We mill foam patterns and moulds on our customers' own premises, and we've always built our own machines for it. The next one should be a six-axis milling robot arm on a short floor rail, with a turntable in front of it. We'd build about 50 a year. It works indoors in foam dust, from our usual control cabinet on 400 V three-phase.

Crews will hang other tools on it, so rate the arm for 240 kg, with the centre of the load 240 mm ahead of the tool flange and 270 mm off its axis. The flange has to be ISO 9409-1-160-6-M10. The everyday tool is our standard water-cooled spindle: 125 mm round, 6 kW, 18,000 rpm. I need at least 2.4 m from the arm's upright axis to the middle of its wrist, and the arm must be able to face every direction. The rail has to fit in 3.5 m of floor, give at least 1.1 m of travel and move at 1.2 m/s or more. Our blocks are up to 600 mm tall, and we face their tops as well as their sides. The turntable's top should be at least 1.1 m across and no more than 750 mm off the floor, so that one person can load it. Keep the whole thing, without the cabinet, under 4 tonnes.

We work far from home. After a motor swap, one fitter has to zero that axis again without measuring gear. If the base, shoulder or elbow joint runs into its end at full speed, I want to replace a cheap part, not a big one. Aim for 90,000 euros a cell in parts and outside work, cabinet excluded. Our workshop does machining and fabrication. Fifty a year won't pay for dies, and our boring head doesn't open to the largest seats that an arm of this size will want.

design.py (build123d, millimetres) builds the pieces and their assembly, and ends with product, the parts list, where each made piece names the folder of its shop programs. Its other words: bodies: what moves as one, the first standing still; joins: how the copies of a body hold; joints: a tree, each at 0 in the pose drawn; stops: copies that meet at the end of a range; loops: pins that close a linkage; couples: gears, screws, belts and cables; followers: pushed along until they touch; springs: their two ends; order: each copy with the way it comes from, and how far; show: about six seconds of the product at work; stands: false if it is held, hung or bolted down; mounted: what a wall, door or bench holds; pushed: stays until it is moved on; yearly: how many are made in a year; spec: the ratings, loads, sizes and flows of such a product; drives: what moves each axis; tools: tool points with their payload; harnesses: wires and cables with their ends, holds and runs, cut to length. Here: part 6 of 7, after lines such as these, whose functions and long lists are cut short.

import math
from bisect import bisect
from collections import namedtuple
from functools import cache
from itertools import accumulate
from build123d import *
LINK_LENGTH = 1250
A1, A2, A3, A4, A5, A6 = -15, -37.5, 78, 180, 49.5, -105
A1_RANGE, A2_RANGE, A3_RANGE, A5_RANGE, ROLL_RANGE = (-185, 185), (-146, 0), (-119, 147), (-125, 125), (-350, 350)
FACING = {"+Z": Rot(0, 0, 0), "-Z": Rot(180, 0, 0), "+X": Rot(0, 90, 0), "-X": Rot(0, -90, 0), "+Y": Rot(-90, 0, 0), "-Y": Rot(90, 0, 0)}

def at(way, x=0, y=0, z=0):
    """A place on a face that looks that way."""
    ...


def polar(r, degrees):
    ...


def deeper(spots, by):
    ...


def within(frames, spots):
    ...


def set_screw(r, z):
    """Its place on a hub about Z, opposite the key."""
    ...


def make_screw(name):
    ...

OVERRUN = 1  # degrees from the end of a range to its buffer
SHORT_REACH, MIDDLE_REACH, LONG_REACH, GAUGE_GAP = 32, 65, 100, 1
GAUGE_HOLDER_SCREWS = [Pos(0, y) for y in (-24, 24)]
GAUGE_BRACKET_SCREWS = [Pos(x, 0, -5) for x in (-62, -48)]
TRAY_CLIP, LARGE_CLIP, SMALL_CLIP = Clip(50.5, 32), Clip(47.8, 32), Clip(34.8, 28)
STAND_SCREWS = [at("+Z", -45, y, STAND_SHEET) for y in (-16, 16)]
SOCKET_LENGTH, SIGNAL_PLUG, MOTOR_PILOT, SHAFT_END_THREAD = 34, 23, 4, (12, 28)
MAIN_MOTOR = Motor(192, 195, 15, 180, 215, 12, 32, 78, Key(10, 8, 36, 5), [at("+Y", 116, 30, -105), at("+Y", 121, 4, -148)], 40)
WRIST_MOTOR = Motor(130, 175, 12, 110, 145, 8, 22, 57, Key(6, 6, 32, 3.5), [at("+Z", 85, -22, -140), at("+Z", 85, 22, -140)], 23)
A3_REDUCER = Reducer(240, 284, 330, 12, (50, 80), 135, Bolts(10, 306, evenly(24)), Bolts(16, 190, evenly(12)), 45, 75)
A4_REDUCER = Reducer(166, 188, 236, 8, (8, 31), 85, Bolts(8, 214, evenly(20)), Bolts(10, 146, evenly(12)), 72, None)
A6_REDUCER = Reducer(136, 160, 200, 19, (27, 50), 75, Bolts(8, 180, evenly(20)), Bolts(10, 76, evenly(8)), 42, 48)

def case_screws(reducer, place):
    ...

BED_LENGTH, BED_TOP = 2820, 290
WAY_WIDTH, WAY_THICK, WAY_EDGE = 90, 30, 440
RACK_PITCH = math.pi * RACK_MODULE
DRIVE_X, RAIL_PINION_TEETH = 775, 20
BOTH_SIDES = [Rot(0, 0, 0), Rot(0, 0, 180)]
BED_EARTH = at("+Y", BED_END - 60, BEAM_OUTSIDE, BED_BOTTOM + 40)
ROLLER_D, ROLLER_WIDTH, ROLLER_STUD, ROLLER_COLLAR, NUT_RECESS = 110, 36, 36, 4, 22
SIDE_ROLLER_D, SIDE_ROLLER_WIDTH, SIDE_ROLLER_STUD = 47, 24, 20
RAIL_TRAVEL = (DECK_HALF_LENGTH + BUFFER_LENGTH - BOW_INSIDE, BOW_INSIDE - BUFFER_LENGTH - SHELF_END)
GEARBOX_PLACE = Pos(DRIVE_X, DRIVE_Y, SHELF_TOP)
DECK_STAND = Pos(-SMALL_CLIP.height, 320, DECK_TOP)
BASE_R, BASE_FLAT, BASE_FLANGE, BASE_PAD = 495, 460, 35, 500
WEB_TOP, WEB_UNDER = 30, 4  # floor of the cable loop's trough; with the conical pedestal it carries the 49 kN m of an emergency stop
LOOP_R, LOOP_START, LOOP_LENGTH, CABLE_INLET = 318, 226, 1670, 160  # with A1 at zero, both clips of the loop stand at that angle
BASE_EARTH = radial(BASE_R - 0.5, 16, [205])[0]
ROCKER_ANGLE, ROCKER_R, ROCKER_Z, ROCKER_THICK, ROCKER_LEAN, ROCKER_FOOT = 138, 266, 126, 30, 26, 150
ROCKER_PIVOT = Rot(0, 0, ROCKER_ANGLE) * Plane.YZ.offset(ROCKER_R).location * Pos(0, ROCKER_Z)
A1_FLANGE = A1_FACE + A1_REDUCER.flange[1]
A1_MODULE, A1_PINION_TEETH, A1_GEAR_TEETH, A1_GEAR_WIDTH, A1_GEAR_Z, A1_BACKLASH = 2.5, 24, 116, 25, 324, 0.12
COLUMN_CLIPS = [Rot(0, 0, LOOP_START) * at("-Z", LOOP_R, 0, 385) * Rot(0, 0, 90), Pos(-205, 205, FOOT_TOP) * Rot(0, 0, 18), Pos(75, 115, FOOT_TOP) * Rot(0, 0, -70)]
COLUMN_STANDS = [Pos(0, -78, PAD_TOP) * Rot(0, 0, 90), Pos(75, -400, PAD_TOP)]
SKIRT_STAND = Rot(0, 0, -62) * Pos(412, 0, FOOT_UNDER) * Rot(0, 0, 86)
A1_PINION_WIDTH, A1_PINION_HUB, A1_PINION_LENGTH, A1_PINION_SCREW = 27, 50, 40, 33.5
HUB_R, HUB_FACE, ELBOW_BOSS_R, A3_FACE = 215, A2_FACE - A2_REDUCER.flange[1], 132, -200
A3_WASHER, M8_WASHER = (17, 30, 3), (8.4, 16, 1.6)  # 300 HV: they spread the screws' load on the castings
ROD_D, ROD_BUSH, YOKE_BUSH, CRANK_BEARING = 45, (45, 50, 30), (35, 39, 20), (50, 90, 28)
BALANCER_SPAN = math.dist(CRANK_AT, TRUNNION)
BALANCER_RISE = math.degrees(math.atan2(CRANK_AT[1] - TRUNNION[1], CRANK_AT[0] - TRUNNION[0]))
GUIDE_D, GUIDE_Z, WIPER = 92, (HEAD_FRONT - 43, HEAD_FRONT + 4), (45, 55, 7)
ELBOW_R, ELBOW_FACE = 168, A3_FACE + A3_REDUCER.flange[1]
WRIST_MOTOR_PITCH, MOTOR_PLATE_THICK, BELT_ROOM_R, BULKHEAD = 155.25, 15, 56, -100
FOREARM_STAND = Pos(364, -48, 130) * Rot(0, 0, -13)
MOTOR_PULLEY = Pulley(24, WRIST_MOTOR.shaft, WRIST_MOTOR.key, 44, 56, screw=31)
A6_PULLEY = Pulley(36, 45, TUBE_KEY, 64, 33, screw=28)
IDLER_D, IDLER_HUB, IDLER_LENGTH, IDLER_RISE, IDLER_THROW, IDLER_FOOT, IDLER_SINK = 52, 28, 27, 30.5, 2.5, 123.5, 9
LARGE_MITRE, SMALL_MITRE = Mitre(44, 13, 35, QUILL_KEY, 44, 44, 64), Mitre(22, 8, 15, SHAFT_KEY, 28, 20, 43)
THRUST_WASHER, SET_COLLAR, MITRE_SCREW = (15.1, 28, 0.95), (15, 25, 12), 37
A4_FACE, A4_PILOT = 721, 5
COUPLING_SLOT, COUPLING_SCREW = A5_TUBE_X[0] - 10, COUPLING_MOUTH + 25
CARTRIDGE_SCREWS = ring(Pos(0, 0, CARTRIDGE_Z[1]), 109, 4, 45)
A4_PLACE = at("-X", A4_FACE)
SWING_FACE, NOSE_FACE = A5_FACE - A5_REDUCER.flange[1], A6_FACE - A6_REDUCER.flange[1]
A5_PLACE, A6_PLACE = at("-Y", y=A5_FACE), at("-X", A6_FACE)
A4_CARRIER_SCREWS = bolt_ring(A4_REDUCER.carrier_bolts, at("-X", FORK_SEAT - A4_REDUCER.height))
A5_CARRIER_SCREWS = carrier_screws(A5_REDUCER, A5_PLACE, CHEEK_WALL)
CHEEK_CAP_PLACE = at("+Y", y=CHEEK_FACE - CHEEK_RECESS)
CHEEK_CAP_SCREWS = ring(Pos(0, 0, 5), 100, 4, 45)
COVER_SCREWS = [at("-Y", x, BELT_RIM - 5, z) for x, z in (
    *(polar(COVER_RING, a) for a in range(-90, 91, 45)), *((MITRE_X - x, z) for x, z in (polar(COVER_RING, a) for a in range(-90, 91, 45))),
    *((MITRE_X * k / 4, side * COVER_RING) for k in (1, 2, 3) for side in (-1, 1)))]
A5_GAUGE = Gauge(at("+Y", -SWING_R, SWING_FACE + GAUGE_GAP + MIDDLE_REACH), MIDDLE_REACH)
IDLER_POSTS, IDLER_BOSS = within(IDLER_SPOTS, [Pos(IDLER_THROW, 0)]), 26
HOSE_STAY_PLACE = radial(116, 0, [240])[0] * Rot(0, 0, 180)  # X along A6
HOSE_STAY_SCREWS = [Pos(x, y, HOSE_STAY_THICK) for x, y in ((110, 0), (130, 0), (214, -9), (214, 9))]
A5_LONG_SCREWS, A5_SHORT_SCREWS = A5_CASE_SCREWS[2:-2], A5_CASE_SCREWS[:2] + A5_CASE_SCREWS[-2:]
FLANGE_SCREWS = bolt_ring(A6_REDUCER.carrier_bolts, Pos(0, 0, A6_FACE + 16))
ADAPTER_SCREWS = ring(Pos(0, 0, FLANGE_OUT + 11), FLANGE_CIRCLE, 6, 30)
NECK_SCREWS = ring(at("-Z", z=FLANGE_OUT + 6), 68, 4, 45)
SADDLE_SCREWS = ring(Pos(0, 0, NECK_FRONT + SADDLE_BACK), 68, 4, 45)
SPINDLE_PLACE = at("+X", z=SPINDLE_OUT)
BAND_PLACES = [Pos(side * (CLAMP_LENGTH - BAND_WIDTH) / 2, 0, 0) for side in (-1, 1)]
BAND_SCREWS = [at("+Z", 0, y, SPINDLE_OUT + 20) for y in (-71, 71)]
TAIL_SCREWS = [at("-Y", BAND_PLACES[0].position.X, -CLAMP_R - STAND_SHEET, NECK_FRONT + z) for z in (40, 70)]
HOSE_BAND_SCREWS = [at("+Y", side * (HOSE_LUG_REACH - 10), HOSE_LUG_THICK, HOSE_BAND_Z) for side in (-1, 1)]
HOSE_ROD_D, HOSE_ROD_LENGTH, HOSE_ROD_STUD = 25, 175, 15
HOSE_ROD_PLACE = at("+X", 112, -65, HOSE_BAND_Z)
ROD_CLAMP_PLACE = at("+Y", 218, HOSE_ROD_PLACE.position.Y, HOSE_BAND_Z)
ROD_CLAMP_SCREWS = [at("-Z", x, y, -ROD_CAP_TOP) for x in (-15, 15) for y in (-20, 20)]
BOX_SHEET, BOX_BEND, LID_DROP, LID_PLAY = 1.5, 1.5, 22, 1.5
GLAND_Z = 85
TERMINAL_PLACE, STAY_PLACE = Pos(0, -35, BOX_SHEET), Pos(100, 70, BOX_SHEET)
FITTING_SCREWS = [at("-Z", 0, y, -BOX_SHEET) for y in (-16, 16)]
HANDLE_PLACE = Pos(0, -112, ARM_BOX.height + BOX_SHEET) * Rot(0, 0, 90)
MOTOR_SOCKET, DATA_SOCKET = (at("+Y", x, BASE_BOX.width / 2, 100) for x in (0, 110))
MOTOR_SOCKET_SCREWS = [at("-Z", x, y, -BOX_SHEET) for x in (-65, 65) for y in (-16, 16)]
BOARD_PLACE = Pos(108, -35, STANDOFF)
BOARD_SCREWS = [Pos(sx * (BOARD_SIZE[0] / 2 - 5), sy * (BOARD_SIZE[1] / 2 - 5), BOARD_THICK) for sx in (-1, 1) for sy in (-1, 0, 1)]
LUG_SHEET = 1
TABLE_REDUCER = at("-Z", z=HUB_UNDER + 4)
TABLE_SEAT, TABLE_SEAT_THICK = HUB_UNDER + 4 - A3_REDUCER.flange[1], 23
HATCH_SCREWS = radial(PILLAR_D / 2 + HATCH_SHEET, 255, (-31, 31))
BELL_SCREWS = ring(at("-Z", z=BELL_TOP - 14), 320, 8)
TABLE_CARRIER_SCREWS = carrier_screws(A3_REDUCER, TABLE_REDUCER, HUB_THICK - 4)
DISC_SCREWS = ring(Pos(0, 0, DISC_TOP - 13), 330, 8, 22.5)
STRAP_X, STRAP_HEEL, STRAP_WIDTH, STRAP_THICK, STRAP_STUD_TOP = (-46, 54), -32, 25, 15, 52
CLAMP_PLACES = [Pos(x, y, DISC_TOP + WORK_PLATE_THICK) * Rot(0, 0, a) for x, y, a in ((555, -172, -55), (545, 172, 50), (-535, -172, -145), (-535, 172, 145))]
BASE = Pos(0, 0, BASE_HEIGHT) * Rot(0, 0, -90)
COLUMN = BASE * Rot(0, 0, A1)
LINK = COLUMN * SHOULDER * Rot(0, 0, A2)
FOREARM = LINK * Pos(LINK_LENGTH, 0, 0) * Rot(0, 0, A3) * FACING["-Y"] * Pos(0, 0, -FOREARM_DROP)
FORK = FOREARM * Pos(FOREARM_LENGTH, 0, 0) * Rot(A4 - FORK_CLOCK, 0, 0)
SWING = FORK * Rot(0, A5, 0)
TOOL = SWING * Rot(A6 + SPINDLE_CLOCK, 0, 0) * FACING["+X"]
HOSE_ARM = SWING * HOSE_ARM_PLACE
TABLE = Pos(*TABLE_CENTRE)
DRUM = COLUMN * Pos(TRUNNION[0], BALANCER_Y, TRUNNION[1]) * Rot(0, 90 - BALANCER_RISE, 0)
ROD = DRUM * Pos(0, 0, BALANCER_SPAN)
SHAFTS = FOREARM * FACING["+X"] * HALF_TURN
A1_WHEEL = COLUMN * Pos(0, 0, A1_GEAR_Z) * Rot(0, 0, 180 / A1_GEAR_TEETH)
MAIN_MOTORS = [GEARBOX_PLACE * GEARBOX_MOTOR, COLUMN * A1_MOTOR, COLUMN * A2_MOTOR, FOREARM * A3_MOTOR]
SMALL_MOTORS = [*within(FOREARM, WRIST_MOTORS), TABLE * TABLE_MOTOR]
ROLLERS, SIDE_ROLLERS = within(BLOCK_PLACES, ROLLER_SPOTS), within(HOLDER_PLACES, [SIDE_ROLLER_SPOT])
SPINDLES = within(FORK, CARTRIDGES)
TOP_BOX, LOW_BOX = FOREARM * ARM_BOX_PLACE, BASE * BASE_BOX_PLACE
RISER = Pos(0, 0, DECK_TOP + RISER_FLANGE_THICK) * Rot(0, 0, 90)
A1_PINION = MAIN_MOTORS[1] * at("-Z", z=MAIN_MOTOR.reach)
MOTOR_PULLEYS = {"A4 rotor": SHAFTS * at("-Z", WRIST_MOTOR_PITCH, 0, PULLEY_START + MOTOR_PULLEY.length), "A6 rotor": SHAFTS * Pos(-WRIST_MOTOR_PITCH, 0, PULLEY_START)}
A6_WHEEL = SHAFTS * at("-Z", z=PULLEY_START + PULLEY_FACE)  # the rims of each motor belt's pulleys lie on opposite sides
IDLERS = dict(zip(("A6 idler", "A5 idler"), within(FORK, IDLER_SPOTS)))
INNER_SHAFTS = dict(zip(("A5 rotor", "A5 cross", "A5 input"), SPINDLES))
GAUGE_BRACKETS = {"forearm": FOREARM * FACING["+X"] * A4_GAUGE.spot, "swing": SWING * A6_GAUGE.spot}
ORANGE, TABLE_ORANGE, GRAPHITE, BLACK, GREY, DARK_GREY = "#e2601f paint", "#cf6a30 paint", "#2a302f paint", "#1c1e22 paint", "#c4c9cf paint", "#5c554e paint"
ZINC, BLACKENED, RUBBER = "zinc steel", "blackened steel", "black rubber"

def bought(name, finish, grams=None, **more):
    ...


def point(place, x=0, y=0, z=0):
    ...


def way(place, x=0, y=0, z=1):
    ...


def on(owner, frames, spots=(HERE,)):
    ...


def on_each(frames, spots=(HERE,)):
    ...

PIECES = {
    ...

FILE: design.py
    "A4 case screw": (bought("ISO4762 M8x40", ORANGE), on("forearm", FOREARM, case_screws(A4_REDUCER, A4_PLACE))),
    "A4 carrier screw": (bought("ISO4762 M10x110", BLACKENED), on("fork", FORK, A4_CARRIER_SCREWS)),
    "Cartridge screw": (bought("ISO4762 M5x16", BLACKENED), on("fork", SPINDLES, CARTRIDGE_SCREWS)),
    "Idler screw": (bought("ISO4762 M8x35", BLACKENED), on("fork", FORK, deeper(IDLER_POSTS, IDLER_SINK - IDLER_LENGTH))),
    "Long set screw": (bought("ISO4026 M5x8", BLACKENED), on("A1 rotor", A1_PINION, set_screw(MAIN_MOTOR.shaft / 2 + 8, A1_PINION_SCREW)) + on_each(MOTOR_PULLEYS, set_screw(MOTOR_PULLEY.bore / 2 + 8, MOTOR_PULLEY.screw)) + on("A6 shaft", A6_WHEEL, set_screw(A6_PULLEY.bore / 2 + 8, A6_PULLEY.screw))),
    "Short set screw": (bought("ISO4026 M5x5", BLACKENED), on_each(INNER_SHAFTS, set_screw(SMALL_MITRE.bore / 2 + 5, MITRE_SCREW)) + on("A5 rotor", SHAFTS, set_screw(WRIST_MOTOR.shaft / 2 + 5, COUPLING_SCREW))),
    "Belt cover screw": (bought("ISO4762 M5x16", BLACKENED), on("fork", FORK, COVER_SCREWS)),
    "Cheek cap screw": (bought("ISO4762 M5x16", ORANGE), on("fork", FORK * CHEEK_CAP_PLACE, CHEEK_CAP_SCREWS)),
    "A5 washer": (bought("ISO7089 M8", ORANGE), on("fork", FORK, A5_CARRIER_SCREWS)),
    "A5 carrier screw": (bought("ISO4762 M8x40", ORANGE), on("fork", FORK, deeper(A5_CARRIER_SCREWS, -M8_WASHER[2]))),
    "A5 case screw": (bought("ISO4762 M8x40", ORANGE), on("swing", SWING, A5_LONG_SCREWS)),
    "Short case screw": (bought("ISO4762 M8x30", ORANGE), on("swing", SWING, A5_SHORT_SCREWS)),

    "A6 case screw": (bought("ISO4762 M8x40", ORANGE), on("swing", SWING, case_screws(A6_REDUCER, A6_PLACE))),
    "Gauge holder screw": (bought("ISO4762 M5x12", ZINC), on("fork", FORK * A5_GAUGE.spot, GAUGE_HOLDER_SCREWS)),
    "Gauge bracket screw": (bought("ISO4762 M5x16", ZINC), on_each(GAUGE_BRACKETS, GAUGE_BRACKET_SCREWS)),
    "Flange screw": (bought("ISO4762 M10x35", BLACKENED), on("flange", TOOL, FLANGE_SCREWS)),
    "Hose stay screw": (bought("ISO4762 M6x20", BLACKENED), on("swing", HOSE_ARM * HOSE_STAY_PLACE, HOSE_STAY_SCREWS)),
    "Hose arm screw": (bought("ISO4762 M6x25", ZINC), on("swing", HOSE_ARM, HOSE_BAND_SCREWS)),
    "Hose rod stud": (bought(f"ROD M12x{2 * HOSE_ROD_STUD}", BLACKENED), on("swing", HOSE_ARM * HOSE_ROD_PLACE * Pos(0, 0, HOSE_ROD_STUD))),
    "Rod clamp screw": (bought("ISO4762 M6x35", BLACKENED), on("swing", HOSE_ARM * ROD_CLAMP_PLACE, ROD_CLAMP_SCREWS)),
    "Tail screw": (bought("ISO4762 M8x16", ZINC), on("flange", TOOL, TAIL_SCREWS)),
    "Spindle plate screw": (bought("ISO4762 M10x30", BLACKENED), on("flange", TOOL, ADAPTER_SCREWS)),
    "Neck screw": (bought("ISO4762 M10x35", BLACKENED), on("flange", TOOL, NECK_SCREWS)),
    "Saddle screw": (bought("ISO4762 M10x50", BLACKENED), on("flange", TOOL, SADDLE_SCREWS)),
    "Band screw": (bought("ISO4762 M8x40", BLACKENED), on("flange", TOOL, within(BAND_PLACES, BAND_SCREWS))),
    "Hatch screw": (bought("ISO4762 M8x12", ZINC), on("floor", TABLE, HATCH_SCREWS)),
    "Table case screw": (bought("ISO4762 M10x50", BLACKENED), on("floor", TABLE, case_screws(A3_REDUCER, TABLE_REDUCER))),
    "Bell screw": (bought("ISO4762 M8x30", BLACKENED), on("floor", TABLE, BELL_SCREWS)),
    "Hub screw": (bought("ISO4762 M16x50", BLACKENED), on("table", TABLE, TABLE_CARRIER_SCREWS)),
    "Disc screw": (bought("ISO4762 M12x25", BLACKENED), on("table", TABLE, DISC_SCREWS)),
    "Stand screw": (bought("ISO4762 M8x16", ZINC), on("carriage", DECK_STAND, STAND_SCREWS) + on("column", within(COLUMN, [*COLUMN_STANDS, SKIRT_STAND]), STAND_SCREWS) + on("forearm", FOREARM * FOREARM_STAND, STAND_SCREWS)),
    "Fitting screw": (bought("ISO7380 M4x8", ZINC), on("forearm", within(TOP_BOX, [TERMINAL_PLACE, HANDLE_PLACE]), FITTING_SCREWS)),
    "Socket screw": (bought("ISO7380 M4x8", ZINC), on("carriage", LOW_BOX * MOTOR_SOCKET, MOTOR_SOCKET_SCREWS)),
    "Earth bolt": (bought("ISO4762 M8x16", ZINC), on("floor", deeper([BED_EARTH], -2 * LUG_SHEET)) + on("carriage", BASE, deeper([BASE_EARTH], -2 * LUG_SHEET))),
    "Board screw": (bought("ISO7380 M3x6", ZINC), on("carriage", LOW_BOX * BOARD_PLACE, BOARD_SCREWS)),
}


def placed(name, shape=None):
    what, copies = PIECES[name]
    return [place * (shape or make_screw(what["bought"])) for _, place in copies]


# ---------------------------------------------------------------- joins, joints and order of assembly


def every(name, *numbers):
    return [f"{name}-{k}" for k in numbers or range(1, len(PIECES[name][1]) + 1)]


def four(name, which):
    return every(name, *range(4 * which - 3, 4 * which + 1))


def rings(bearing, k=1):
    return [f"{bearing} outer ring-{k}", f"{bearing} inner ring-{k}"]


def unit(axis):
    return [f"{axis} reducer {part}-1" for part in ("case", "carrier", "input")]


def sealed_unit(axis, size=None, k=1, parts=3):
    """A reducer with its two O-rings."""
    return [put(unit(axis)[:parts]), {"put": [f"{size or axis} {seat} ring-{k}" for seat in ("case", "face")], "in_place": "opened"}]


def servo(size, k):
    return [f"{size} motor stator-{k}", f"{size} motor rotor-{k}"]


def place_of(copy):
    name, _, number = copy.rpartition("-")
    return PIECES[name][1][int(number) - 1][1]


def put(copies, side=None, travel=0):
    return {"put": copies if isinstance(copies, list) else [copies], **({"from": side, "travel": travel} if side else {})}


def drive_in(copies, travel=None, sense=1):
    """Each copy comes along its own axis; those that come the same way share a step."""
    copies, ways = every(copies) if isinstance(copies, str) else copies, {}
    travel = travel or int(PIECES[copies[0].rpartition("-")[0]][0]["bought"].rpartition("x")[2]) + 2
    for copy in copies:
        ways.setdefault(tuple(round(v, 6) + 0.0 for v in way(place_of(copy), z=sense)), []).append(copy)
    return [put(group, list(side), travel) for side, group in ways.items()]


def aside(name, steps, side, travel):
    return [{"group": name, "steps": steps}, put("@" + name, side, travel)]


def key_in(copy):
    return put(copy, way(place_of(copy), 1, 0, 0), 8)


def back(place):
    return way(place, z=-1)


UP, DOWN, LEFT, RIGHT, FRONT, REAR = [0, 0, 1], [0, 0, -1], [-1, 0, 0], [1, 0, 0], [0, -1, 0], [0, 1, 0]
AHEAD, BEHIND = way(SHAFTS), back(SHAFTS)
MOTOR_SIDE, LINK_SIDE = way(LINK), back(LINK)


def joined(how, *pairs):
    return [[a, b, how] for firsts, b in pairs for a in (firsts if isinstance(firsts, list) else [firsts])]


JOINS = [
    *joined(
        "weld",  # MAG fillets; the boxes are TIG welded
        ([*every("Cross member"), "Front strip-1", "Gauge post-1"], "Front beam-1"), ([*every("Cross member"), "Rear strip-1"], "Rear beam-1"), (every("Beam cap", 1, 4) + every("Foot lug")[::2], "Front beam-1"), (every("Beam cap", 2, 3) + every("Foot lug")[1::2] + every("Tray arm"), "Rear beam-1"),
        (["Cheek-1", "Cheek-2", "Drive end plate-1", "Idle end plate-1", "Chain carrier-1"], "Deck-1"), ("Shelf-1", "Drive end plate-1"), (["Striker-1", "Shelf rib-1", *every("Mesh block")], "Shelf-1"),
        (["Riser foot-1", "Riser head-1"], "Riser drum-1"), *zip(every("Fork pocket"), every("Pocket plate")), (["Balancer head-1", "Balancer yoke-1"], "Balancer drum-1"), ("Rod guide-1", "Balancer head-1"), ("Loop fence-1", "Fence foot-1"),
        *(([f"{axis} rear stub-1", f"{axis} front stub-1"], f"{axis} tube-1") for axis in ("A4", "A6")), (every("Base box end"), "Base box-1"), (every("Arm box end"), "Arm box-1"), (["Table plate-1", *every("Seat rest")], "Table pillar-1"), (every("Seat rest"), "Table seat-1")),
    *joined(
        "press",
        *zip(every("Tube plug"), every("Tray arm")), ("Centre seal-1", "Base-1"), *zip(every("Input seal"), ("Column-1", "Forearm-1", "Motor bell-1")),
        ("Crank pin-1", "Link arm-1"), ("Crank bearing inner ring-1", "Crank pin-1"), ("Crank bearing outer ring-1", "Rod eye-1"), (every("Yoke bush"), "Balancer yoke-1"), (["Bronze bush-1", "Rod wiper-1"], "Rod guide-1"),
        (["Side cap-1", "Shaft bearing outer ring-1"], "Forearm-1"), (["Shaft bearing inner ring-1", "A4 pulley-1", "Tube key-1"], "A4 rear stub-1"), ("Tube key-2", "A4 front stub-1"), (["Tube bearing inner ring-1", "Tube key-3"], "A6 rear stub-1"),
        ("Tube bearing outer ring-1", "A4 pulley-1"), (["Shaft key-7", "A5 tube-1"], "A5 coupling-1"),
        (four("Clinch nut", 1) + every("Standoff") + every("Earth stud", 1, 2), "Base box-1"), ("Earth stud-3", "Base box lid-1"),
        (every("Clinch nut", 5, 6) + every("Earth stud", 4, 5), "Arm box-1"), ("Earth stud-6", "Arm box lid-1"),
        *((every("Quill bearing outer ring", 2 * k - 1, 2 * k), f"Bearing cartridge-{k}") for k in (1, 2, 3)),
        *((every(name, 2 * k - 1, 2 * k), f"Quill-{k}") for name in ("Quill bearing inner ring", "Needle bearing", "Quill key") for k in (1, 2, 3)),
        *zip(every("Large mitre gear"), (*every("Quill"), "A6 reducer input-1")), *zip(every("Quill pulley"), every("Quill", 2, 3)),
        (["Shaft key-1", "Shaft key-2"], "Stub shaft-1"), (["Shaft pulley-1", "Shaft key-3", "Shaft key-4"], "Stub shaft-2"), (["Shaft pulley-2", "Shaft key-5", "Shaft key-6"], "Cross shaft-1"),
        (["Swing bearing outer ring-1", "Swing seal-1"], "Swing housing-1"), ("Flange dowel-1", "Tool flange-1"), (every("Rack dowel"), "Rack-1"),
        *zip(every("A1 crush sleeve") + every("A2 crush sleeve") + every("A3 crush sleeve"), every("Sleeve seat"))),
    *joined(
        "clamp",
        (["Rod clamp-1", "Rod clamp cap-1"], "Hose rod-1"), (["Spindle saddle-1", *every("Clamp band")], "Spindle body-1"),
        ("Collet-1", "Cutter-1")),  # the nut closes the collet in its taper; no screw crosses the slits
    *joined("snap", ("A4 circlip-1", "A4 rear stub-1"), ("A6 circlip-1", "A6 rear stub-1"), ("Pulley circlip-1", "A4 pulley-1")),
    *joined("glue", ("Arm box gasket-1", "Arm box lid-1"), ("Base box gasket-1", "Base box lid-1")),
    *joined("rests", *zip(every("Levelling foot"), every("Foot pad"))),
    ["Foam block-1", "Work plate-1", "rests"],  # it is stuck down with double-sided tape while it is cut
]


def hinge(name, holder, mover, place, limits=None, drawn=0):
    return {"name": name, "type": "hinge", "on": holder, "moves": mover, "at": point(place), "axis": way(place), **({"range": [v - drawn for v in limits]} if limits else {})}


def spinning(name, holder, place):
    return hinge(name, holder, name, place)


# The carriage draws the cutter back from the work before the spindle is swung right round
BESIDE_WORK = {"rail": -300, "A1": 0, "A2": -12, "A3": 6, "A4": 0, "A5": 6, "A6": 0}
OVER_WORK = {"rail": -660, "A1": 32, "A2": -28, "A3": 40, "A4": 0, "A5": -103, "A6": -75}
JOINTS = [
    {"name": "rail", "type": "slide", "on": "floor", "moves": "carriage", "at": [0, 0, BED_TOP + WAY_THICK / 2], "axis": RIGHT, "range": list(RAIL_TRAVEL)},
    hinge("A1", "carriage", "column", COLUMN * Pos(0, 0, A1_FLANGE - 15), A1_RANGE, A1),
    hinge("A2", "column", "link", LINK * Pos(0, 0, HUB_FACE + 15), A2_RANGE, A2),
    hinge("A3", "link", "forearm", LINK * Pos(LINK_LENGTH, 0, ELBOW_FACE - 15), A3_RANGE, A3),
    hinge("A4", "forearm", "fork", SHAFTS * Pos(0, 0, A4_FACE - 15), ROLL_RANGE, A4),
    hinge("A5", "fork", "swing", FORK * FACING["+Y"], A5_RANGE, A5),
    hinge("A6", "swing", "flange", TOOL * Pos(0, 0, NOSE_FACE + 12), ROLL_RANGE, A6) | {"after": {"rail": BESIDE_WORK["rail"]}},
    hinge("table", "floor", "table", TABLE * Pos(0, 0, TABLE_SEAT + 15)),
    hinge("spindle", "flange", "cutter", TOOL * SPINDLE_PLACE),
    hinge("A1 stop", "carriage", "A1 stop", BASE * ROCKER_PIVOT * Pos(0, 0, ROCKER_THICK / 2), (-ROCKER_LEAN, ROCKER_LEAN), ROCKER_LEAN),
    hinge("balancer swing", "column", "balancer", DRUM * FACING["+Y"], (-23, 7), -BALANCER_RISE),
    {"name": "balancer stroke", "type": "slide", "on": "balancer", "moves": "balancer rod", "at": point(DRUM, z=GUIDE_Z[0] + ROD_BUSH[2] / 2), "axis": way(DRUM), "range": [518 - BALANCER_SPAN, 744 - BALANCER_SPAN]},
    spinning("rail pinion", "carriage", GEARBOX_PLACE), spinning("rail rotor", "carriage", MAIN_MOTORS[0]),
    *(spinning(f"roller {k}", "carriage", place * Pos(0, 0, ROLLER_WIDTH / 2)) for k, place in enumerate(ROLLERS, 1)),
    *(spinning(f"side roller {k}", "carriage", place * Pos(0, 0, SIDE_ROLLER_WIDTH / 2)) for k, place in enumerate(SIDE_ROLLERS, 1)),
    # Each input shaft is counted from the case of its reducer, so the A2 and A5 rotors are listed on link and fork, not on their stators
    spinning("A1 input", "column", A1_WHEEL), spinning("A1 rotor", "column", MAIN_MOTORS[1] * FACING["-Z"]),
    spinning("A2 rotor", "link", MAIN_MOTORS[2]), spinning("A3 rotor", "forearm", MAIN_MOTORS[3]),
    spinning("A4 shaft", "forearm", SHAFTS * Pos(0, 0, BULKHEAD)), spinning("A4 rotor", "forearm", SMALL_MOTORS[0]),
    spinning("A5 input", "swing", SPINDLES[2]), spinning("A5 cross", "fork", SPINDLES[1]), spinning("A5 rotor", "fork", SPINDLES[0] * FACING["-Z"]),
    spinning("A6 input", "swing", SWING * FACING["+X"]), spinning("A6 quill", "swing", SPINDLES[2]), spinning("A6 cross", "fork", SPINDLES[1]),
    spinning("A6 shaft", "fork", SPINDLES[0] * FACING["-Z"]), spinning("A6 rotor", "forearm", SMALL_MOTORS[2]),
    *(spinning(name, "fork", place * Pos(0, 0, IDLER_LENGTH / 2)) for name, place in IDLERS.items()),
    spinning("table rotor", "floor", SMALL_MOTORS[3]),
]


def buffered(joint, limits, drawn, striker, buffers, overrun=OVERRUN):
    return [{"joint": joint, "at": end + side * overrun - drawn, "between": [striker, copy]} for end, side, copy in zip(limits, (-1, 1), buffers)]


STOPS = [
    {"joint": "rail", "at": RAIL_TRAVEL[0], "between": ["Idle end plate-1", "Rail buffer-2"]}, {"joint": "rail", "at": RAIL_TRAVEL[1], "between": ["Striker-1", "Rail buffer-1"]},
    *buffered("A1 stop", (-ROCKER_LEAN, ROCKER_LEAN), ROCKER_LEAN, "Stop rocker-1", every("Stop buffer", 2, 1), 0), *buffered("A2", A2_RANGE, A2, "Link arm-1", every("Stop buffer", 3, 4)),
    *buffered("A3", A3_RANGE, A3, "Link arm-1", every("Stop buffer", 5, 6)), *buffered("A5", A5_RANGE, A5, "Swing housing-1", every("Wrist buffer")),
]


def geared(follower, driver, ratio, *between):
    return {"follows": follower, "drive": driver, "ratio": ratio, "between": list(between)}


def reduced(follower, driver, ratio, axis):
    return geared(follower, driver, ratio, f"{axis} reducer input-1", f"{axis} reducer carrier-1") | {"unit": True}


def belted(follower, driver, belt, *between):
    return {"follows": follower, "drive": driver, "between": list(between), "belt": belt}


COUPLES = [
    *({"follows": f"roller {k}", "drive": "rail", "between": [f"Roller tyre-{k}", f"Guideway-{1 + (k > 4)}"], "friction": True} for k in range(1, 9)),
    *({"follows": f"side roller {k}", "drive": "rail", "between": [f"Side roller tyre-{k}", f"Guideway-{1 + (k > 2)}"], "friction": True} for k in range(1, 5)),
    geared("rail pinion", "rail", -360 / (RACK_PITCH * RAIL_PINION_TEETH), "Rail pinion-1", "Rack-1"),
    geared("rail rotor", "rail pinion", 9, "Rail gearbox input-1", "Rail gearbox output-1") | {"unit": True},
    reduced("A1 input", "A1", -43, "A1"), geared("A1 rotor", "A1 input", -A1_GEAR_TEETH / A1_PINION_TEETH, "A1 pinion-1", "A1 gear-1"),
    reduced("A2 rotor", "A2", -230, "A2"), reduced("A3 rotor", "A3", 214, "A3"),
    reduced("A4 shaft", "A4", -119, "A4"), belted("A4 rotor", "A4 shaft", "Motor belt-1", "Motor pulley-1", "A4 pulley-1"),
    reduced("A5 input", "A5", -159, "A5"), belted("A5 cross", "A5 input", "Wrist belt-2", "Shaft pulley-1", "Shaft pulley-2"),
    geared("A5 rotor", "A5 cross", 1, "Small mitre gear-1", "Small mitre gear-2"),
    reduced("A6 input", "A6", -65, "A6"), geared("A6 quill", "A6 input", -1, "Large mitre gear-3", "Large mitre gear-4"),
    belted("A6 cross", "A6 quill", "Wrist belt-1", "Quill pulley-1", "Quill pulley-2"), geared("A6 shaft", "A6 cross", 1, "Large mitre gear-1", "Large mitre gear-2"),
    belted("A6 rotor", "A6 shaft", "Motor belt-2", "Motor pulley-2", "A6 pulley-1"),  # it also makes up for the turns of A4
    belted("A6 idler", "A6 cross", "Wrist belt-1", "Idler roller-1", "Quill pulley-1") | {"crossed": True},  # the idlers run on the belts' backs
    belted("A5 idler", "A5 cross", "Wrist belt-2", "Idler roller-2", "Shaft pulley-1") | {"crossed": True},
    reduced("table rotor", "table", 159, "Table"),
]


def cartridge_steps(k):
    """A quill in its cartridge, with the solid shaft that runs inside it."""
    outer, inner, a, b = way(SPINDLES[k - 1]), back(SPINDLES[k - 1]), 2 * k - 1, 2 * k
    # The outer bearing is pressed on the quill by its inner ring, and into the cartridge by its outer ring; the other goes on by both rings, with quill and cartridge on a stepped anvil
    quill = [put(f"Quill-{k}"), put(rings("Quill bearing", b), outer, 55)]
    steps = [
        put(f"Bearing cartridge-{k}"), *aside(f"quill {k}", quill, outer, 80), put(rings("Quill bearing", a), inner, 40),
        put(f"Needle bearing-{a}", inner, 20), put(f"Needle bearing-{b}", outer, 20), key_in(f"Quill key-{a}"), key_in(f"Quill key-{b}"), put(f"Large mitre gear-{k}", inner, 30)]
    if k < 3:
        shaft = [put(f"Stub shaft-{k}"), key_in(f"Shaft key-{a}"), put(f"Small mitre gear-{k}", inner, 30)]
    else:
        shaft = [put("Cross shaft-1"), key_in(f"Shaft key-{a}"), put("Set collar-1", outer, 150)]
    steps += aside(f"inner shaft {k}", [*shaft, *drive_in([f"Short set screw-{k}"], 10), put(f"Thrust washer-{k}", outer, 140)], inner, 150)
    if k > 1:
        steps.append(put(f"Thrust washer-{k + 2}", outer, 35))
    steps.append(key_in(f"Shaft key-{b}"))
    if k > 1:
        steps += [put(f"Quill pulley-{k - 1}", outer, 70), put(f"Shaft pulley-{k - 1}", outer, 35)]
    return [*aside(f"cartridge {k}", [*steps, {"put": [f"Cartridge ring-{k}"], "in_place": "opened"}], outer, 290), *drive_in(four("Cartridge screw", k))]


def holder_steps(name, k, gauge):
    return [*drive_in([f"{name}-{k}"], 25), *drive_in(every(f"{name} screw", 2 * k - 1, 2 * k)), *drive_in([gauge], MIDDLE_REACH + 5)]


def earth_steps(*numbers):
    return [*drive_in(every("Earth stud", *numbers), 15, -1), *drive_in(every("Earth nut", *numbers), 15)]


def box_steps(name, nuts, studs):
    return [put(f"{name}-1"), *drive_in(nuts, 10), *earth_steps(*studs), *drive_in(f"{name} end", 20)]


def slip_in(copies, centre, length=None):
    """Bolts under an overhang: along their axes, then away from the centre."""
    length = length or int(PIECES[copies][0]["bought"].rpartition("x")[2]) + 2
    steps = []
    for copy in every(copies) if isinstance(copies, str) else copies:
        x, y, _ = (place_of(copy).inverse() * centre).position
        steps.append({"put": [copy], "path": [way(place_of(copy), z=length), way(place_of(copy), *polar(-90, math.degrees(math.atan2(y, x))), 0)]})
    return steps


def servo_steps(size, k, fitted=None, screw=0, *more):
    place = (MAIN_MOTORS if size == "Main" else SMALL_MOTORS)[k - 1]
    motor = aside(f"{size} motor {k}", [put(servo(size, k)), put(fitted, way(place), 70), *drive_in([f"Long set screw-{screw}"], 15), *more], back(place), 320) if fitted else [put(servo(size, k), back(place), 320)]
    return motor + drive_in(four(f"{size} motor screw", k))


def geared_servo_steps(axis, k):
    place = MAIN_MOTORS[k - 1]
    bench = [put(servo("Main", k)), put(f"{axis} reducer input-1", way(place), MAIN_MOTOR.reach), *drive_in(f"{axis} draw bolt")]
    return aside(f"Main motor {k}", bench, back(place), 380) + drive_in(four("Main motor screw", k))


def tube_steps(axis):
    return [put(f"{axis} tube-1"), put(f"{axis} rear stub-1", BEHIND, 15), put(f"{axis} front stub-1", AHEAD, 15)]


def stop_steps(axis, *numbers):
    return [*drive_in(every("Sleeve seat", *numbers), 10), *drive_in(every("Sleeve screw", *numbers)), *drive_in(f"{axis} crush sleeve", 18), *drive_in(every("Stop buffer", *numbers), 12)]


# The bed is levelled on its plates, and the anchors are drilled through them before the drip sheet and the trays go on
BED_STEPS = [
    put("Front beam-1"), put(every("Cross member"), REAR, 50), put("Rear beam-1", REAR, 50), *drive_in("Beam cap", 20), put(every("Foot lug"), DOWN, 30), put(every("Tray arm"), REAR, 30), put(["Front strip-1", "Rear strip-1"], UP, 30), put("Gauge post-1", FRONT, 20),
    put(every("Jack stud"), UP, 80), put(every("Jack nut"), DOWN, 60), put(every("Jack washer"), UP, 50), put(every("Jack lock nut"), UP, 50), put(every("Floor plate"), DOWN, 20), put("Drip sheet-1", UP, 100), *drive_in("Drip sheet screw"),
    put(every("Guideway"), UP, 40), *drive_in("Guideway washer", 10), *drive_in("Guideway bolt"), put("Rack-1", UP, 50), *drive_in("Rack screw"), *drive_in("Rack dowel", 60), put(every("Chain tray"), UP, 200), *drive_in("Tray screw"),
    *drive_in("Tray clip", 250), *drive_in(every("Jam nut", 7, 8, 9), 8), *drive_in("Tube plug", 20), *drive_in(["Earth bolt-1"]),
]
CARRIAGE_STEPS = [
    put("Deck-1"), put(["Cheek-1", "Cheek-2", "Drive end plate-1", "Idle end plate-1"], DOWN, 30), put("Chain carrier-1", UP, 20), put("Shelf-1", RIGHT, 30), put("Shelf rib-1", DOWN, 40), put("Striker-1", RIGHT, 30), put(every("Mesh block"), UP, 20),
    put(every("Roller block"), DOWN, 160), *drive_in("Block screw"),
    *(put([f"Roller stud-{k}", f"Roller tyre-{k}"], way(place), 95) for k, place in enumerate(ROLLERS, 1)), *drive_in("Roller nut", 40),
    put(every("Side roller holder"), DOWN, 180), *drive_in("Holder screw"), *(put([f"Side roller stud-{k}", f"Side roller tyre-{k}"], DOWN, 80) for k in range(1, 5)), *drive_in("Side roller nut", 20),
    put("Gauge plate-1", FRONT, 30), *drive_in("Gauge plate screw"), *drive_in(["Long gauge-1"], 105),
]
RAIL_DRIVE_STEPS = [
    *aside("rail drive", [put(["Rail gearbox-1", "Rail gearbox output-1", "Rail gearbox input-1"]), put("Rail pinion-1", DOWN, 50), put("Pin washer-2", DOWN, 10), *drive_in("Pinion bolt")], UP, 220), *drive_in("Mesh screw"), *slip_in("Gearbox bolt", GEARBOX_PLACE), *servo_steps("Main", 1),
    put(every("End bow"), UP, 60), *drive_in("Bow washer", 10), *drive_in("Bow bolt"), *drive_in("Rail buffer", 30),
    put(["Energy chain-1", *every("Chain end")], UP, 450), *drive_in("Chain screw"), *drive_in("Chain nut", 10),
    put("Conduit stand-1", UP, 50), *drive_in(every("Stand screw", 1, 2)), *drive_in(["Small clip-1"], 12), *drive_in(["Jam nut-1"], 8),
    *aside("riser", [put("Riser foot-1"), put("Riser drum-1", UP, 20), put("Riser head-1", UP, 20), *drive_in("Riser grommet", 25)], UP, 150), *slip_in("Riser bolt", RISER),
]
ROCKER_STEPS = [*drive_in(["Taper plug-1"], 15), *stop_steps("A1", 1, 2), put("Stop rocker-1", UP, 80), *drive_in("Rocker screw", 110)]
FENCE_STEPS = [*aside("fence", [put("Fence foot-1"), put("Loop fence-1", UP, 20)], UP, 150), *drive_in("Fence screw")]
SWING_UNIT_STEPS = [
    put("Column-1"), *aside("A1 reducer", [*sealed_unit("A1"), put("A1 gear-1", UP, 20), *drive_in("A1 gear screw")], DOWN, 120), *drive_in("A1 case screw"),
    *drive_in(every("Large clip", 2, 3, 4), 12), put("Cable plate-1", DOWN, 170), *drive_in("Cable plate screw"),
    *aside("base", [put("Base-1"), put("Centre seal-1", UP, 25), *drive_in(["Large clip-1"], 12), *drive_in(["Earth bolt-2"]), *ROCKER_STEPS, *FENCE_STEPS], DOWN, 200), *drive_in("A1 carrier screw"),
    put("Centre tube-1", UP, 280), *drive_in("Centre tube screw"), *servo_steps("Main", 2, "A1 pinion-1", 1, *drive_in("Pinion washer", 10), *drive_in("A1 pinion bolt")), *drive_in(["Oil plug-1"], 15), put("Input seal-1", LINK_SIDE, 60),
    *stop_steps("A2", 3, 4), *drive_in(every("Long gauge", 2, 3), 105), put(every("Conduit stand", 2, 3, 4), UP, 50), *drive_in(every("Stand screw", *range(3, 9))), *drive_in(["Large clip-5", *every("Small clip", 2, 8)], 12),
    *drive_in(every("Jam nut", 2, 3, 4), 8), *slip_in(every("Small clip", *range(3, 8)), COLUMN, 10),
]
SPRINGS = ["Outer spring-1", "Middle spring-1", "Inner spring-1"]
# The springs are shut in under a press. The closed balancer is jacked out to length, hung on the crank pin by its eye, and swung down between the ears
BALANCER_STEPS = [
    put("Balancer drum-1"), put("Balancer yoke-1", back(DRUM), 250), put("Balancer head-1", way(DRUM), 20), put("Rod guide-1", way(DRUM), 50), put("Bronze bush-1", way(DRUM), 50), put("Rod wiper-1", way(DRUM), 10), *drive_in("Yoke bush", 25),
    put(SPRINGS, back(DRUM), 560), *aside("piston", [put("Balancer rod-1"), put("Balancer piston-1", back(DRUM), 20), *drive_in("Piston bolt"), *map(key_in, every("Guide ring"))], back(DRUM), 740),
    put("Balancer cap-1", back(DRUM), 25), *drive_in("Tie rod"), *drive_in("Tie nut", 30), *drive_in(["Grease nipple-1"], 10), put("Eye stud-1", way(DRUM), 45),
    *aside("eye", [put("Rod eye-1"), put(rings("Crank bearing"), LINK_SIDE, 45)], way(DRUM), 45),
]
SHOULDER_STEPS = [
    *aside("link", [put("Link arm-1"), put("Crank pin-1", LINK_SIDE, 90), *drive_in("Crank screw"), *drive_in("Pad screw"), *drive_in(["Middle gauge-1"], 70), *aside("A2 reducer", sealed_unit("A2", parts=2), MOTOR_SIDE, 70), *drive_in("A2 case screw"), *drive_in(["Oil plug-2", *every("Taper plug", 2, 3)], 15)], LINK_SIDE, 700),
    *drive_in("A2 carrier screw"), *geared_servo_steps("A2", 3), put("Shoulder guard-1", way(COLUMN, 1, 0, 0), 200), *drive_in("Guard screw"),
    {"group": "balancer", "steps": BALANCER_STEPS}, put("@balancer", LINK_SIDE, 220) | {"turn": {"at": point(ROD), "axis": MOTOR_SIDE, "angle": 30}},
    put("Pin washer-1", LINK_SIDE, 30), *drive_in("Crank pin bolt"), *drive_in("Trunnion pin", 60), *drive_in("Trunnion screw"), *drive_in([*every("Grease nipple", 2, 3), "Taper plug-8"], 12),
    *(step for k, side in ((1, MOTOR_SIDE), (2, LINK_SIDE)) for step in aside(f"fork pocket {k}", [put(f"Pocket plate-{k}"), put(f"Fork pocket-{k}", side, 20)], side, 200)), *drive_in("Pocket screw"),
    *drive_in(every("Large clip", 6, 7) + every("Small clip", 9, 10, 11), 12),
]
A6_TUBE_STEPS = [
    *tube_steps("A6"), *aside("A4 pulley", [put("A4 pulley-1"), put(rings("Tube bearing"), BEHIND, 25), put("Pulley circlip-1", BEHIND, 10)], BEHIND, 100),
    put("A6 circlip-1", BEHIND, 55), key_in("Tube key-3"), put("A6 pulley-1", BEHIND, 40), *drive_in(["Long set screw-4"], 30),
]
FOREARM_STEPS = [
    put("Forearm-1"), put("Input seal-2", LINK_SIDE, 70), *aside("A3 reducer", sealed_unit("A3", parts=2), LINK_SIDE, 180), *drive_in("A3 case screw"), *drive_in(["Oil plug-3"], 15), *stop_steps("A3", 5, 6),
    put(rings("Shaft bearing"), BEHIND, 110), put("Bearing retainer-1", BEHIND, 110), *drive_in("Retainer screw"), *aside("A4 tube", [*tube_steps("A4"), key_in("Tube key-2")], AHEAD, 720),
    put("A4 circlip-1", BEHIND, 90), {"put": ["Tube key-1"], "path": [way(SHAFTS, 8, 0, 0), way(SHAFTS, z=-80)]}, *geared_servo_steps("A3", 4),
    *aside("A6 tube", A6_TUBE_STEPS, BEHIND, 940),  # the A4 pulley goes on warm
    *aside("motor plate", [put("Motor plate-1"), put(every("Nut bar"), AHEAD, 15)], BEHIND, 20), *drive_in("Motor plate screw"), *servo_steps("Wrist", 1, "Motor pulley-1", 2), *servo_steps("Wrist", 3, "Motor pulley-2", 3),
    {"put": every("Motor belt"), "in_place": "wound"},  # endless: they are laid in before the plate, and each motor is hooked into its belt
    *aside("A5 motor", [put(servo("Wrist", 2)), put("A5 coupling-1", AHEAD, 60), *drive_in(["Short set screw-4"]), key_in("Shaft key-7"), put("A5 tube-1", AHEAD, 40)], BEHIND, 1120), *drive_in(four("Wrist motor screw", 2)),
    put("Side cap-1", MOTOR_SIDE, 40), put("Wrist body-1", AHEAD, 210), *drive_in("Wrist body screw"),
]

SWING_STEPS = [
    put("Swing housing-1"), put(rings("Swing bearing"), LINK_SIDE, 30), put("Swing seal-1", LINK_SIDE, 15), *aside("A5 reducer", sealed_unit("A5"), MOTOR_SIDE, 50), *drive_in("A5 case screw"), *drive_in("Short case screw"),
    *aside("A6 reducer", [*sealed_unit("A6"), put("Large mitre gear-4", back(TOOL), 30)], way(TOOL), 120), *drive_in("A6 case screw"), *drive_in(["Oil plug-4", "Taper plug-6"], 15),
    put("Tool flange-1", way(TOOL), 10), *drive_in("Flange screw"), put("Flange dowel-1", way(TOOL), 15), *holder_steps("Gauge bracket", 2, "Short gauge-2"),
]
WRIST_STEPS = [
    put("Fork-1"), *cartridge_steps(1), *cartridge_steps(2), *drive_in([*every("Wrist buffer"), *every("Taper plug", 4, 5)], 15), *aside("swing", SWING_STEPS, way(TOOL), 300), *cartridge_steps(3),
    *aside("cheek cap", [put("Cheek cap-1"), {"put": ["Cheek ring-1"], "in_place": "opened"}], MOTOR_SIDE, 50), *drive_in("Cheek cap screw"), *drive_in("A5 washer", 15), *drive_in("A5 carrier screw"),
    *(put([f"Idler hub-{k}", f"Idler roller-{k}"], LINK_SIDE, 60) for k in (1, 2)), *drive_in("Idler screw"),
    {"put": every("Wrist belt"), "in_place": "wound"},  # endless: they slide on slack, and the idlers go in after them
    put("Belt cover-1", LINK_SIDE, 10), *drive_in("Belt cover screw"), *holder_steps("Gauge holder", 1, "Middle gauge-2"), put(unit("A4"), BEHIND, 40), *drive_in("A4 carrier screw"),
]
TOOL_STEPS = [
    *drive_in("Hose stay", 20), *drive_in(every("Hose stay screw", 1, 2)),
    put("Hose arm-1", way(HOSE_ARM), 45), *drive_in(every("Hose stay screw", 3, 4)), put("Hose band-1", way(HOSE_ARM, 0, 1, 0), 120), *drive_in("Hose arm screw"), *drive_in("Hose rod stud"), *drive_in("Hose rod", 20),
    *drive_in("Rod clamp", 20), *drive_in("Rod clamp cap", 20, -1), *drive_in("Rod clamp screw"), *drive_in("Hose holder", 15),
    *aside("spindle stalk", [put("Spindle plate-1"), put("Spindle neck-1", way(TOOL), 10), *drive_in("Neck screw")], way(TOOL), 20), *drive_in("Spindle plate screw"),
    put("Spindle saddle-1", way(TOOL), 10), *drive_in("Saddle screw"), put(["Spindle body-1", "Spindle cap-1", "Spindle shaft-1"], way(TOOL), 80),
    put(every("Clamp band"), way(TOOL), 80), *drive_in("Band screw"), *drive_in("Collet", 35), *drive_in("Collet nut", 30), *drive_in("Cutter", 55),
    put("Tail bracket-1", way(TOOL, 0, -1, 0), 20), *drive_in("Tail screw"), *drive_in(["Small clip-13"], 12), *drive_in(["Jam nut-6"], 8),
]
ARM_BOX_STEPS = [
    *box_steps("Arm box", every("Clinch nut", 5, 6), (4, 5)), put(["Terminal block-1", "Lid stay-1"], way(TOP_BOX), 210), *drive_in(every("Fitting screw", 1, 2)), *drive_in(["Stay screw-1"]),
]
BASE_BOX_STEPS = [
    *box_steps("Base box", four("Clinch nut", 1), (1, 2)), put(every("Standoff"), FRONT, 12), put("Box grommet-1", FRONT, 10), put(["Motor socket-1", "Data socket-1"], DOWN, 15), *drive_in("Socket screw"), *drive_in("Data socket nut", 12),
    put("Resolver board-1", REAR, 160), *drive_in("Board screw"),
]
BOX_STEPS = [
    put("Elbow stand-1", way(FOREARM), 100), *drive_in(every("Stand screw", 9, 10)), *drive_in(every("Large clip", 8, 9, 10), 12), *drive_in(["Jam nut-5"], 8),
    put(["Box stool-1", *every("Box spacer")], way(FOREARM), 100), put(["Front bracket-1", "Rear bracket-1"], way(FOREARM), 100), *drive_in("Stool screw"), *drive_in("Bracket screw"), *drive_in(["Small clip-12"], 12),
    *aside("arm box", ARM_BOX_STEPS, way(TOP_BOX), 130), *drive_in("Arm box screw"), *drive_in("Conduit gland", 15), *drive_in("Gland nut", 15),
    *aside("base box", BASE_BOX_STEPS, REAR, 120), *drive_in("Base box screw"),
]
LID_STEPS = [
    *aside("lid", [put("Arm box lid-1"), put("Lid handle-1", way(TOP_BOX), 10), *drive_in(every("Fitting screw", 3, 4)), *drive_in("Arm box gasket", 30, -1), *earth_steps(6)], way(TOP_BOX), 30),
    *aside("base lid", [put("Base box lid-1"), *drive_in("Base box gasket", 30, -1), *earth_steps(3)], REAR, 30), *drive_in("Lid screw"), *drive_in(["Stay screw-2"]),
    put("Left cone-1", RIGHT, 500), put("Right cone-1", LEFT, 500), *drive_in("Cone screw"), {"put": ["Cone grommet-1"], "in_place": "opened"},
    *aside("hatch", [put("Table hatch-1"), *drive_in("Motor gland", 12), *drive_in("Resolver gland", 12), *drive_in("Hatch nut", 12)], RIGHT, 60), *drive_in("Hatch screw"),
]
TABLE_STEPS = [
    put("Table plate-1"), put("Table pillar-1", UP, 20), put(every("Seat rest"), UP, 120), put("Table seat-1", UP, 110), {"put": ["Long gauge-4"], "path": [[0, 0, -260], [400, 0, 0]]}, *aside("table reducer", sealed_unit("Table", "A3", 2), UP, 160), *drive_in("Table case screw"),
    *aside("motor bell", [put("Motor bell-1"), put("Input seal-3", UP, 45), *drive_in(["Oil plug-5"], 15)], DOWN, 480), *drive_in("Bell screw"),
    {"put": servo("Wrist", 4), "path": [[0, 0, -156], [400, 0, 0]]}, *drive_in(four("Wrist motor screw", 4)),
    *(step for k in range(1, 5) for step in aside(f"foot {k}", [put([f"Levelling foot-{k}", f"Levelling stud-{k}"]), put(f"Levelling nut-{k}", UP, 115)], DOWN, 110)), put(every("Foot pad"), DOWN, 10),
    put("Table hub-1", UP, 10), *drive_in("Hub screw"), *drive_in(["Taper plug-7"], 15), put("Table disc-1", UP, 25), *drive_in("Disc screw"), put("Work plate-1", UP, 10),
    *(put([f"Clamp bow-{k}", f"Clamp screw-{k}"], way(place, 1, 0, 0), 200) for k, place in enumerate(CLAMP_PLACES, 1)),
    *drive_in("Strap stud", 20), *(put(f"{name}-1", UP, STRAP_STUD_TOP + 5) for name in ("Strap", "Strap washer", "Strap nut")),
]
ORDER = [
    *BED_STEPS, *aside("carriage", CARRIAGE_STEPS, RIGHT, 2020), *RAIL_DRIVE_STEPS,
    *aside("swing unit", SWING_UNIT_STEPS, UP, 50), *slip_in("Base bolt", RISER), *SHOULDER_STEPS,
    *aside("forearm", FOREARM_STEPS, MOTOR_SIDE, 100), *drive_in("A3 washer", 80), *drive_in("A3 carrier screw"),
    *aside("wrist", WRIST_STEPS, AHEAD, 150), *slip_in("A4 case screw", SHAFTS), *holder_steps("Gauge bracket", 1, "Short gauge-1"), *TOOL_STEPS, *BOX_STEPS,
    *aside("turntable", TABLE_STEPS, FRONT, 1000), *LID_STEPS, put("Foam block-1", UP, 50),
]


def drive(joint, size, k, rated, peak, speed, **more):
    return {"joint": joint, "by": servo(size, k), "rated": rated, "peak": peak, "speed": speed, "brake": True, **more}


# ---------------------------------------------------------------- wiring
# The controller stands in its own cabinet, where the open ends go. It holds the main switch, fuses and overload trips; its emergency stop cuts all drives and the inverter, and drops the brakes.
#   400 V servo drives, one for each motor, each with a cable of its own for the standstill current: rail and A1 to A3, 20 A (48 A peak) on 6 mm2 and M40 plugs; A4 to A6 and table, 7 A (15 A peak) on 1 mm2
#   24 V brake outputs, 1 A each: two more cores in each motor cable
#   380 V spindle inverter, 12 A on 4 mm2, by way of the terminal block in the arm box; the two water hoses pass through the box in one length, from chiller to spindle
#   24 V, 0.2 A for the resolver board in the base box, which has a 12-bit tracking converter for each resolver of A1 to A6, reads their winding sensors and answers over RS-422
#   the resolvers of rail and table go straight to their drives
#   earth: a core to each motor and the spindle, 16 mm2 to the bed and to the base, and a strap to each box and lid; the table is earthed by its motor

MOTOR_CORES = [("U", "black"), ("V", "brown"), ("PE", "green-yellow"), ("BRAKE+", "red"), ("BRAKE-", "blue"), ("W", "grey")]
RESOLVER_CORES = [("EXCP{}", "white"), ("EXCN{}", "brown"), ("SIN{}", "green"), ("MID{}", "yellow"), ("COS{}", "grey"), ("MID{}", "pink"), ("TEMP{}", "blue"), ("GND", "red")]
DATA_CORES = [("+24V", "red"), ("GND", "blue"), ("TXP", "white"), ("TXN", "brown"), ("RXP", "green"), ("RXN", "yellow")]
SPINDLE_CORES = [("U", "black"), ("V", "brown"), ("W", "grey"), ("PE", "green-yellow")]
MAIN_AXES, MAIN_AMPS, WRIST_AMPS = ("Rail", "A1", "A2", "A3"), 20, 7


def motor_cores(axis, first=0, second=0):
    loads, amps = {"PE": 0, "BRAKE+": 1, "BRAKE-": 1}, MAIN_AMPS if axis in MAIN_AXES else WRIST_AMPS
    return [[net if net == "PE" else f"{axis} {net}", str(first + pin), str(second + pin), colour + " 1 mm2" * (axis in MAIN_AXES and "BRAKE" in net), loads.get(net, amps)] for pin, (net, colour) in enumerate(MOTOR_CORES, 1)]


def cable(kind, start, end, cores):
    return {"kind": kind, "from": start, "to": end, "cores": cores}


def motor_cable(axis, start, end, first=0, second=0):
    return cable(f"{'4x6+2x1' if axis in MAIN_AXES else '6x1'} screened robot cable", start, end, motor_cores(axis, first, second))


def arm_motor_cables(axis, first):
    """Inside the arm each large motor has single cores and a brake pair, which bear the bend of the A1 loop."""
    end, cores = f"{axis} power", motor_cores(axis, first)
    if axis not in MAIN_AXES:
        return [motor_cable(axis, "X30", end, first)]
    brake = [core for core in cores if "BRAKE" in core[0]]
    singles = [cable("1x6 robot cable" if core[0] == "PE" else "1x6 screened robot cable", "X30", end, [core]) for core in cores if core not in brake]
    return [*singles, cable("2x1 robot cable", "X30", end, brake)]


def signal_cable(cores, start, end, number="", prefix=""):
    return cable(f"{len(cores)}x0.25 screened twisted-pair robot cable", start, end, [[prefix + net.format(number), str(pin), str(pin), colour, 0.2] for pin, (net, colour) in enumerate(cores, 1)])


def spindle_cable(start, end):
    """Its screen is wound, not braided, and it is rated for 360 degrees of twist a metre; A1 gives it 250."""
    cores = [[net if net == "PE" else f"Spindle {net}", str(pin), str(pin), colour, 12 * (net != "PE")] for pin, (net, colour) in enumerate(SPINDLE_CORES, 1)]
    return cable("4x4 screened high-torsion robot cable", start, end, cores)


def end_at(copy, by, place, **more):
    return {"on": copy, "by": by, "at": point(place), "out": way(place), **more}


def lug(copy, d, face, out):
    return {"on": copy, "by": f"ring M{d}", "at": point(face), "out": out, "row": way(face)}


def stud_lug(k, out):
    return lug(f"Earth stud-{k}", 5, place_of(f"Earth stud-{k}") * Pos(0, 0, BOX_SHEET), out)


def earth_strap(name, start, length, end, size=4):
    return {"name": name, "after": "Base box screw-1", "ends": {"a": start, "b": end}, "runs": [["a", length, "b"]], "wires": [["PE", "a.1", "b.1", f"{size} mm2 green-yellow flex"]]}


def open_end(x, y, z):
    return {"by": "open", "at": [x, y, z], "out": LEFT, "pitch": 0.5}


def motor_ends(name, size, k):
    copy, motor = f"{size} motor stator-{k}", MAIN_MOTOR if size == "Main" else WRIST_MOTOR
    signal, power = within(place_of(copy), motor.sockets)
    return {f"{name} power": end_at(copy, f"M{motor.plug} 6", power, keyed="labelled, and too short to swap"), f"{name} resolver": end_at(copy, f"M{SIGNAL_PLUG} 12", signal, keyed="labelled, and too short to swap")}


def held(place, copy=None):
    return {**({"by": copy} if copy else {}), "at": point(place), "along": way(place, 1, 0, 0)}


def clips(name, clip, letter, first, last):
    return {f"{letter}{k}": held(place_of(f"{name}-{k}") * Pos(0, 0, clip.height), f"{name}-{k}") for k in range(first, last + 1)}


def led(frame, *points):
    return [point(frame, *p) for p in points]


def covered(cover, *via):
    return {"via": list(via), "cover": cover}


ARM_AXES = {"A1": ("Main", 2), "A2": ("Main", 3), "A3": ("Main", 4), "A4": ("Wrist", 1), "A5": ("Wrist", 2), "A6": ("Wrist", 3)}
# The A1 loop rolls in a U, 290 high, between the coved trough of the base and the channel under the column
LOOP_LOW, LOOP_HIGH = WEB_TOP + LARGE_CLIP.height, COLUMN_CLIPS[0].position.Z - LARGE_CLIP.height
LOOP_BEND = LOOP_START + A1 / 2 + math.degrees((LOOP_LENGTH - math.pi * (LOOP_HIGH - LOOP_LOW) / 2) / LOOP_R) / 2
LOOP_U = [(LOOP_BEND + math.degrees(ahead / LOOP_R), (LOOP_LOW + LOOP_HIGH) / 2 + up) for ahead, up in (polar((LOOP_HIGH - LOOP_LOW) / 2, a) for a in range(-90, 91, 30))]
A1_LOOP = [(*polar(LOOP_R, a), z) for a, z in (*((a, LOOP_LOW) for a in (255, 290)), *LOOP_U, *((a, LOOP_HIGH) for a in (290, 260, 230)))]
ARM_SET = {
    "name": "Arm cable set", "after": "Base box screw-1",
    "ends": {
        "X30": end_at("Motor socket-1", "screw", LOW_BOX * MOTOR_SOCKET * at("-Z", z=-4), row=RIGHT, pitch=2.2, amps=40, mm2=10),  # the axial screw terminals of six 6-pole modules, as one row
        **{f"{axis} input": {"board": "Resolver board-1", "ref": f"J{k}", "keyed": "numbered sleeves"} for k, axis in enumerate(ARM_AXES, 1)},
        **{name: end for axis, motor in ARM_AXES.items() for name, end in motor_ends(axis, *motor).items()},
    },
    "holds": {**clips("Large clip", LARGE_CLIP, "c", 1, 10), "inlet": held(BASE * Pos(-BASE_PAD - 12, 0, CABLE_INLET))},
    "runs": [
        ["X30", 175, "inlet"], *([f"{axis} input", 165, "inlet"] for axis in ARM_AXES),
        covered("spiral", "inlet", 425, *led(BASE, (-415, 0, CABLE_INLET), (-315, -75, 125)), "c1", LOOP_LENGTH, *led(BASE, *A1_LOOP), "c2", 530, *led(COLUMN, (-310, -70, 350), (-308, 77, 392)), "c3"),
        covered("sleeve", "c3", 475, *led(COLUMN, (-50, 215, 440), (25, 170, 500)), "A1 power"), ["c3", 340, *led(COLUMN, (-70, 210, 440), (-10, 165, 480)), "A1 resolver"],
        covered("sleeve", "c3", 620, *led(COLUMN, (60, 215, 425), (200, 200, 490)), "A2 power"), ["c3", 630, *led(COLUMN, (60, 195, 425), (200, 150, 490)), "A2 resolver"],
        covered("conduit 36", "c3", 332, *led(COLUMN, (-40, 205, 425)), "c4", 570, *led(COLUMN, (102, -40, 430), (107, -240, 430)), "c5", 790, *led(COLUMN, (220, -470, 760)), "c6",
                785, *led(LINK, (420, 38, -337), (560, 34, -295), (760, 26, -295), (900, 22, -337)), "c7",
                752, *led(FOREARM, (30, -410, 60), (160, -340, 150), (265, -185, 180)), "c8", 280, *led(FOREARM, (310, 70, 165), (230, 110, 150)), "c9", 221, "c10"),
        ["c10", 230, "A4 power"], ["c10", 240, "A4 resolver"],
        ["c10", 305, *led(FOREARM, (-170, 115, 110)), "A5 power"], ["c10", 345, *led(FOREARM, (-170, 128, 110)), "A5 resolver"],
        ["c10", 490, *led(FOREARM, (-165, 130, 110), (-170, 120, -80)), "A6 power"], ["c10", 510, *led(FOREARM, (-165, 120, 110), (-170, 110, -80)), "A6 resolver"],
        *(covered("sleeve", "c10", 625, *led(FOREARM, (-230, y - 20, 130), (-260, y, -40), (-190, y, -115)), end) for end, y in (("A3 power", 200), ("A3 resolver", 160))),
    ],
    "cables": [
        *(lead for k, axis in enumerate(ARM_AXES) for lead in arm_motor_cables(axis, 6 * k)),
        *(signal_cable(RESOLVER_CORES, f"{axis} input", f"{axis} resolver", k) for k, axis in enumerate(ARM_AXES, 1)),
    ],
}
DATA_LEAD = {
    "name": "Data lead", "after": "Base box screw-1",
    "ends": {"board": {"board": "Resolver board-1", "ref": "J7"}, "X31": end_at("Data socket-1", "solder", LOW_BOX * DATA_SOCKET * at("-Z", z=-10), row=RIGHT, pitch=2.5)},
    "runs": [["board", 135, "X31"]],
    "cables": [signal_cable(DATA_CORES, "board", "X31")],
}
BOX_SIDES = dict(zip(("front", "rear"), BOTH_SIDES))
# The holder on the hose arm parts the spindle's conduit in two: the slack under the forearm winds round it with A4 and gives way to A5, and the loop behind the spindle winds round its neck with A6
WRIST_SLACK, SPINDLE_SLACK = 1860, 1320
DRESS_PACK = [
    *(run for side in BOX_SIDES for run in ([f"{side} terminals", 175, f"{side} port"], [f"{side} port", 79, f"{side} gland"])), ["rear port", 379, *led(TOP_BOX, (0, 28, GLAND_Z + 10)), "front port"],
    covered("conduit 26", "front gland", WRIST_SLACK,
            *led(FOREARM, (350, -110, 290), (555, -470, 300), (600, -375, 25), (465, -160, -100), (655, -120, -165), (805, -90, -110), (860, 95, -110), (960, 350, -205), (1090, 295, -140)), "holder",
            SPINDLE_SLACK, *led(TOOL, (100, -40, 300), (-40, -80, 400), (-300, -170, 440), (-510, -390, 420), (-510, -240, 480)), "s13"),
    ["s13", 127, "spindle"], ["s13", 215, "water in"], ["s13", 215, "water out"],
]
CABINET_LINES = ["motors", "data", "rail drive", "rail feedback", "inverter", "chiller flow", "chiller return", "earth bar"]
SUPPLY = {
    "name": "Supply", "after": "Base box screw-1",
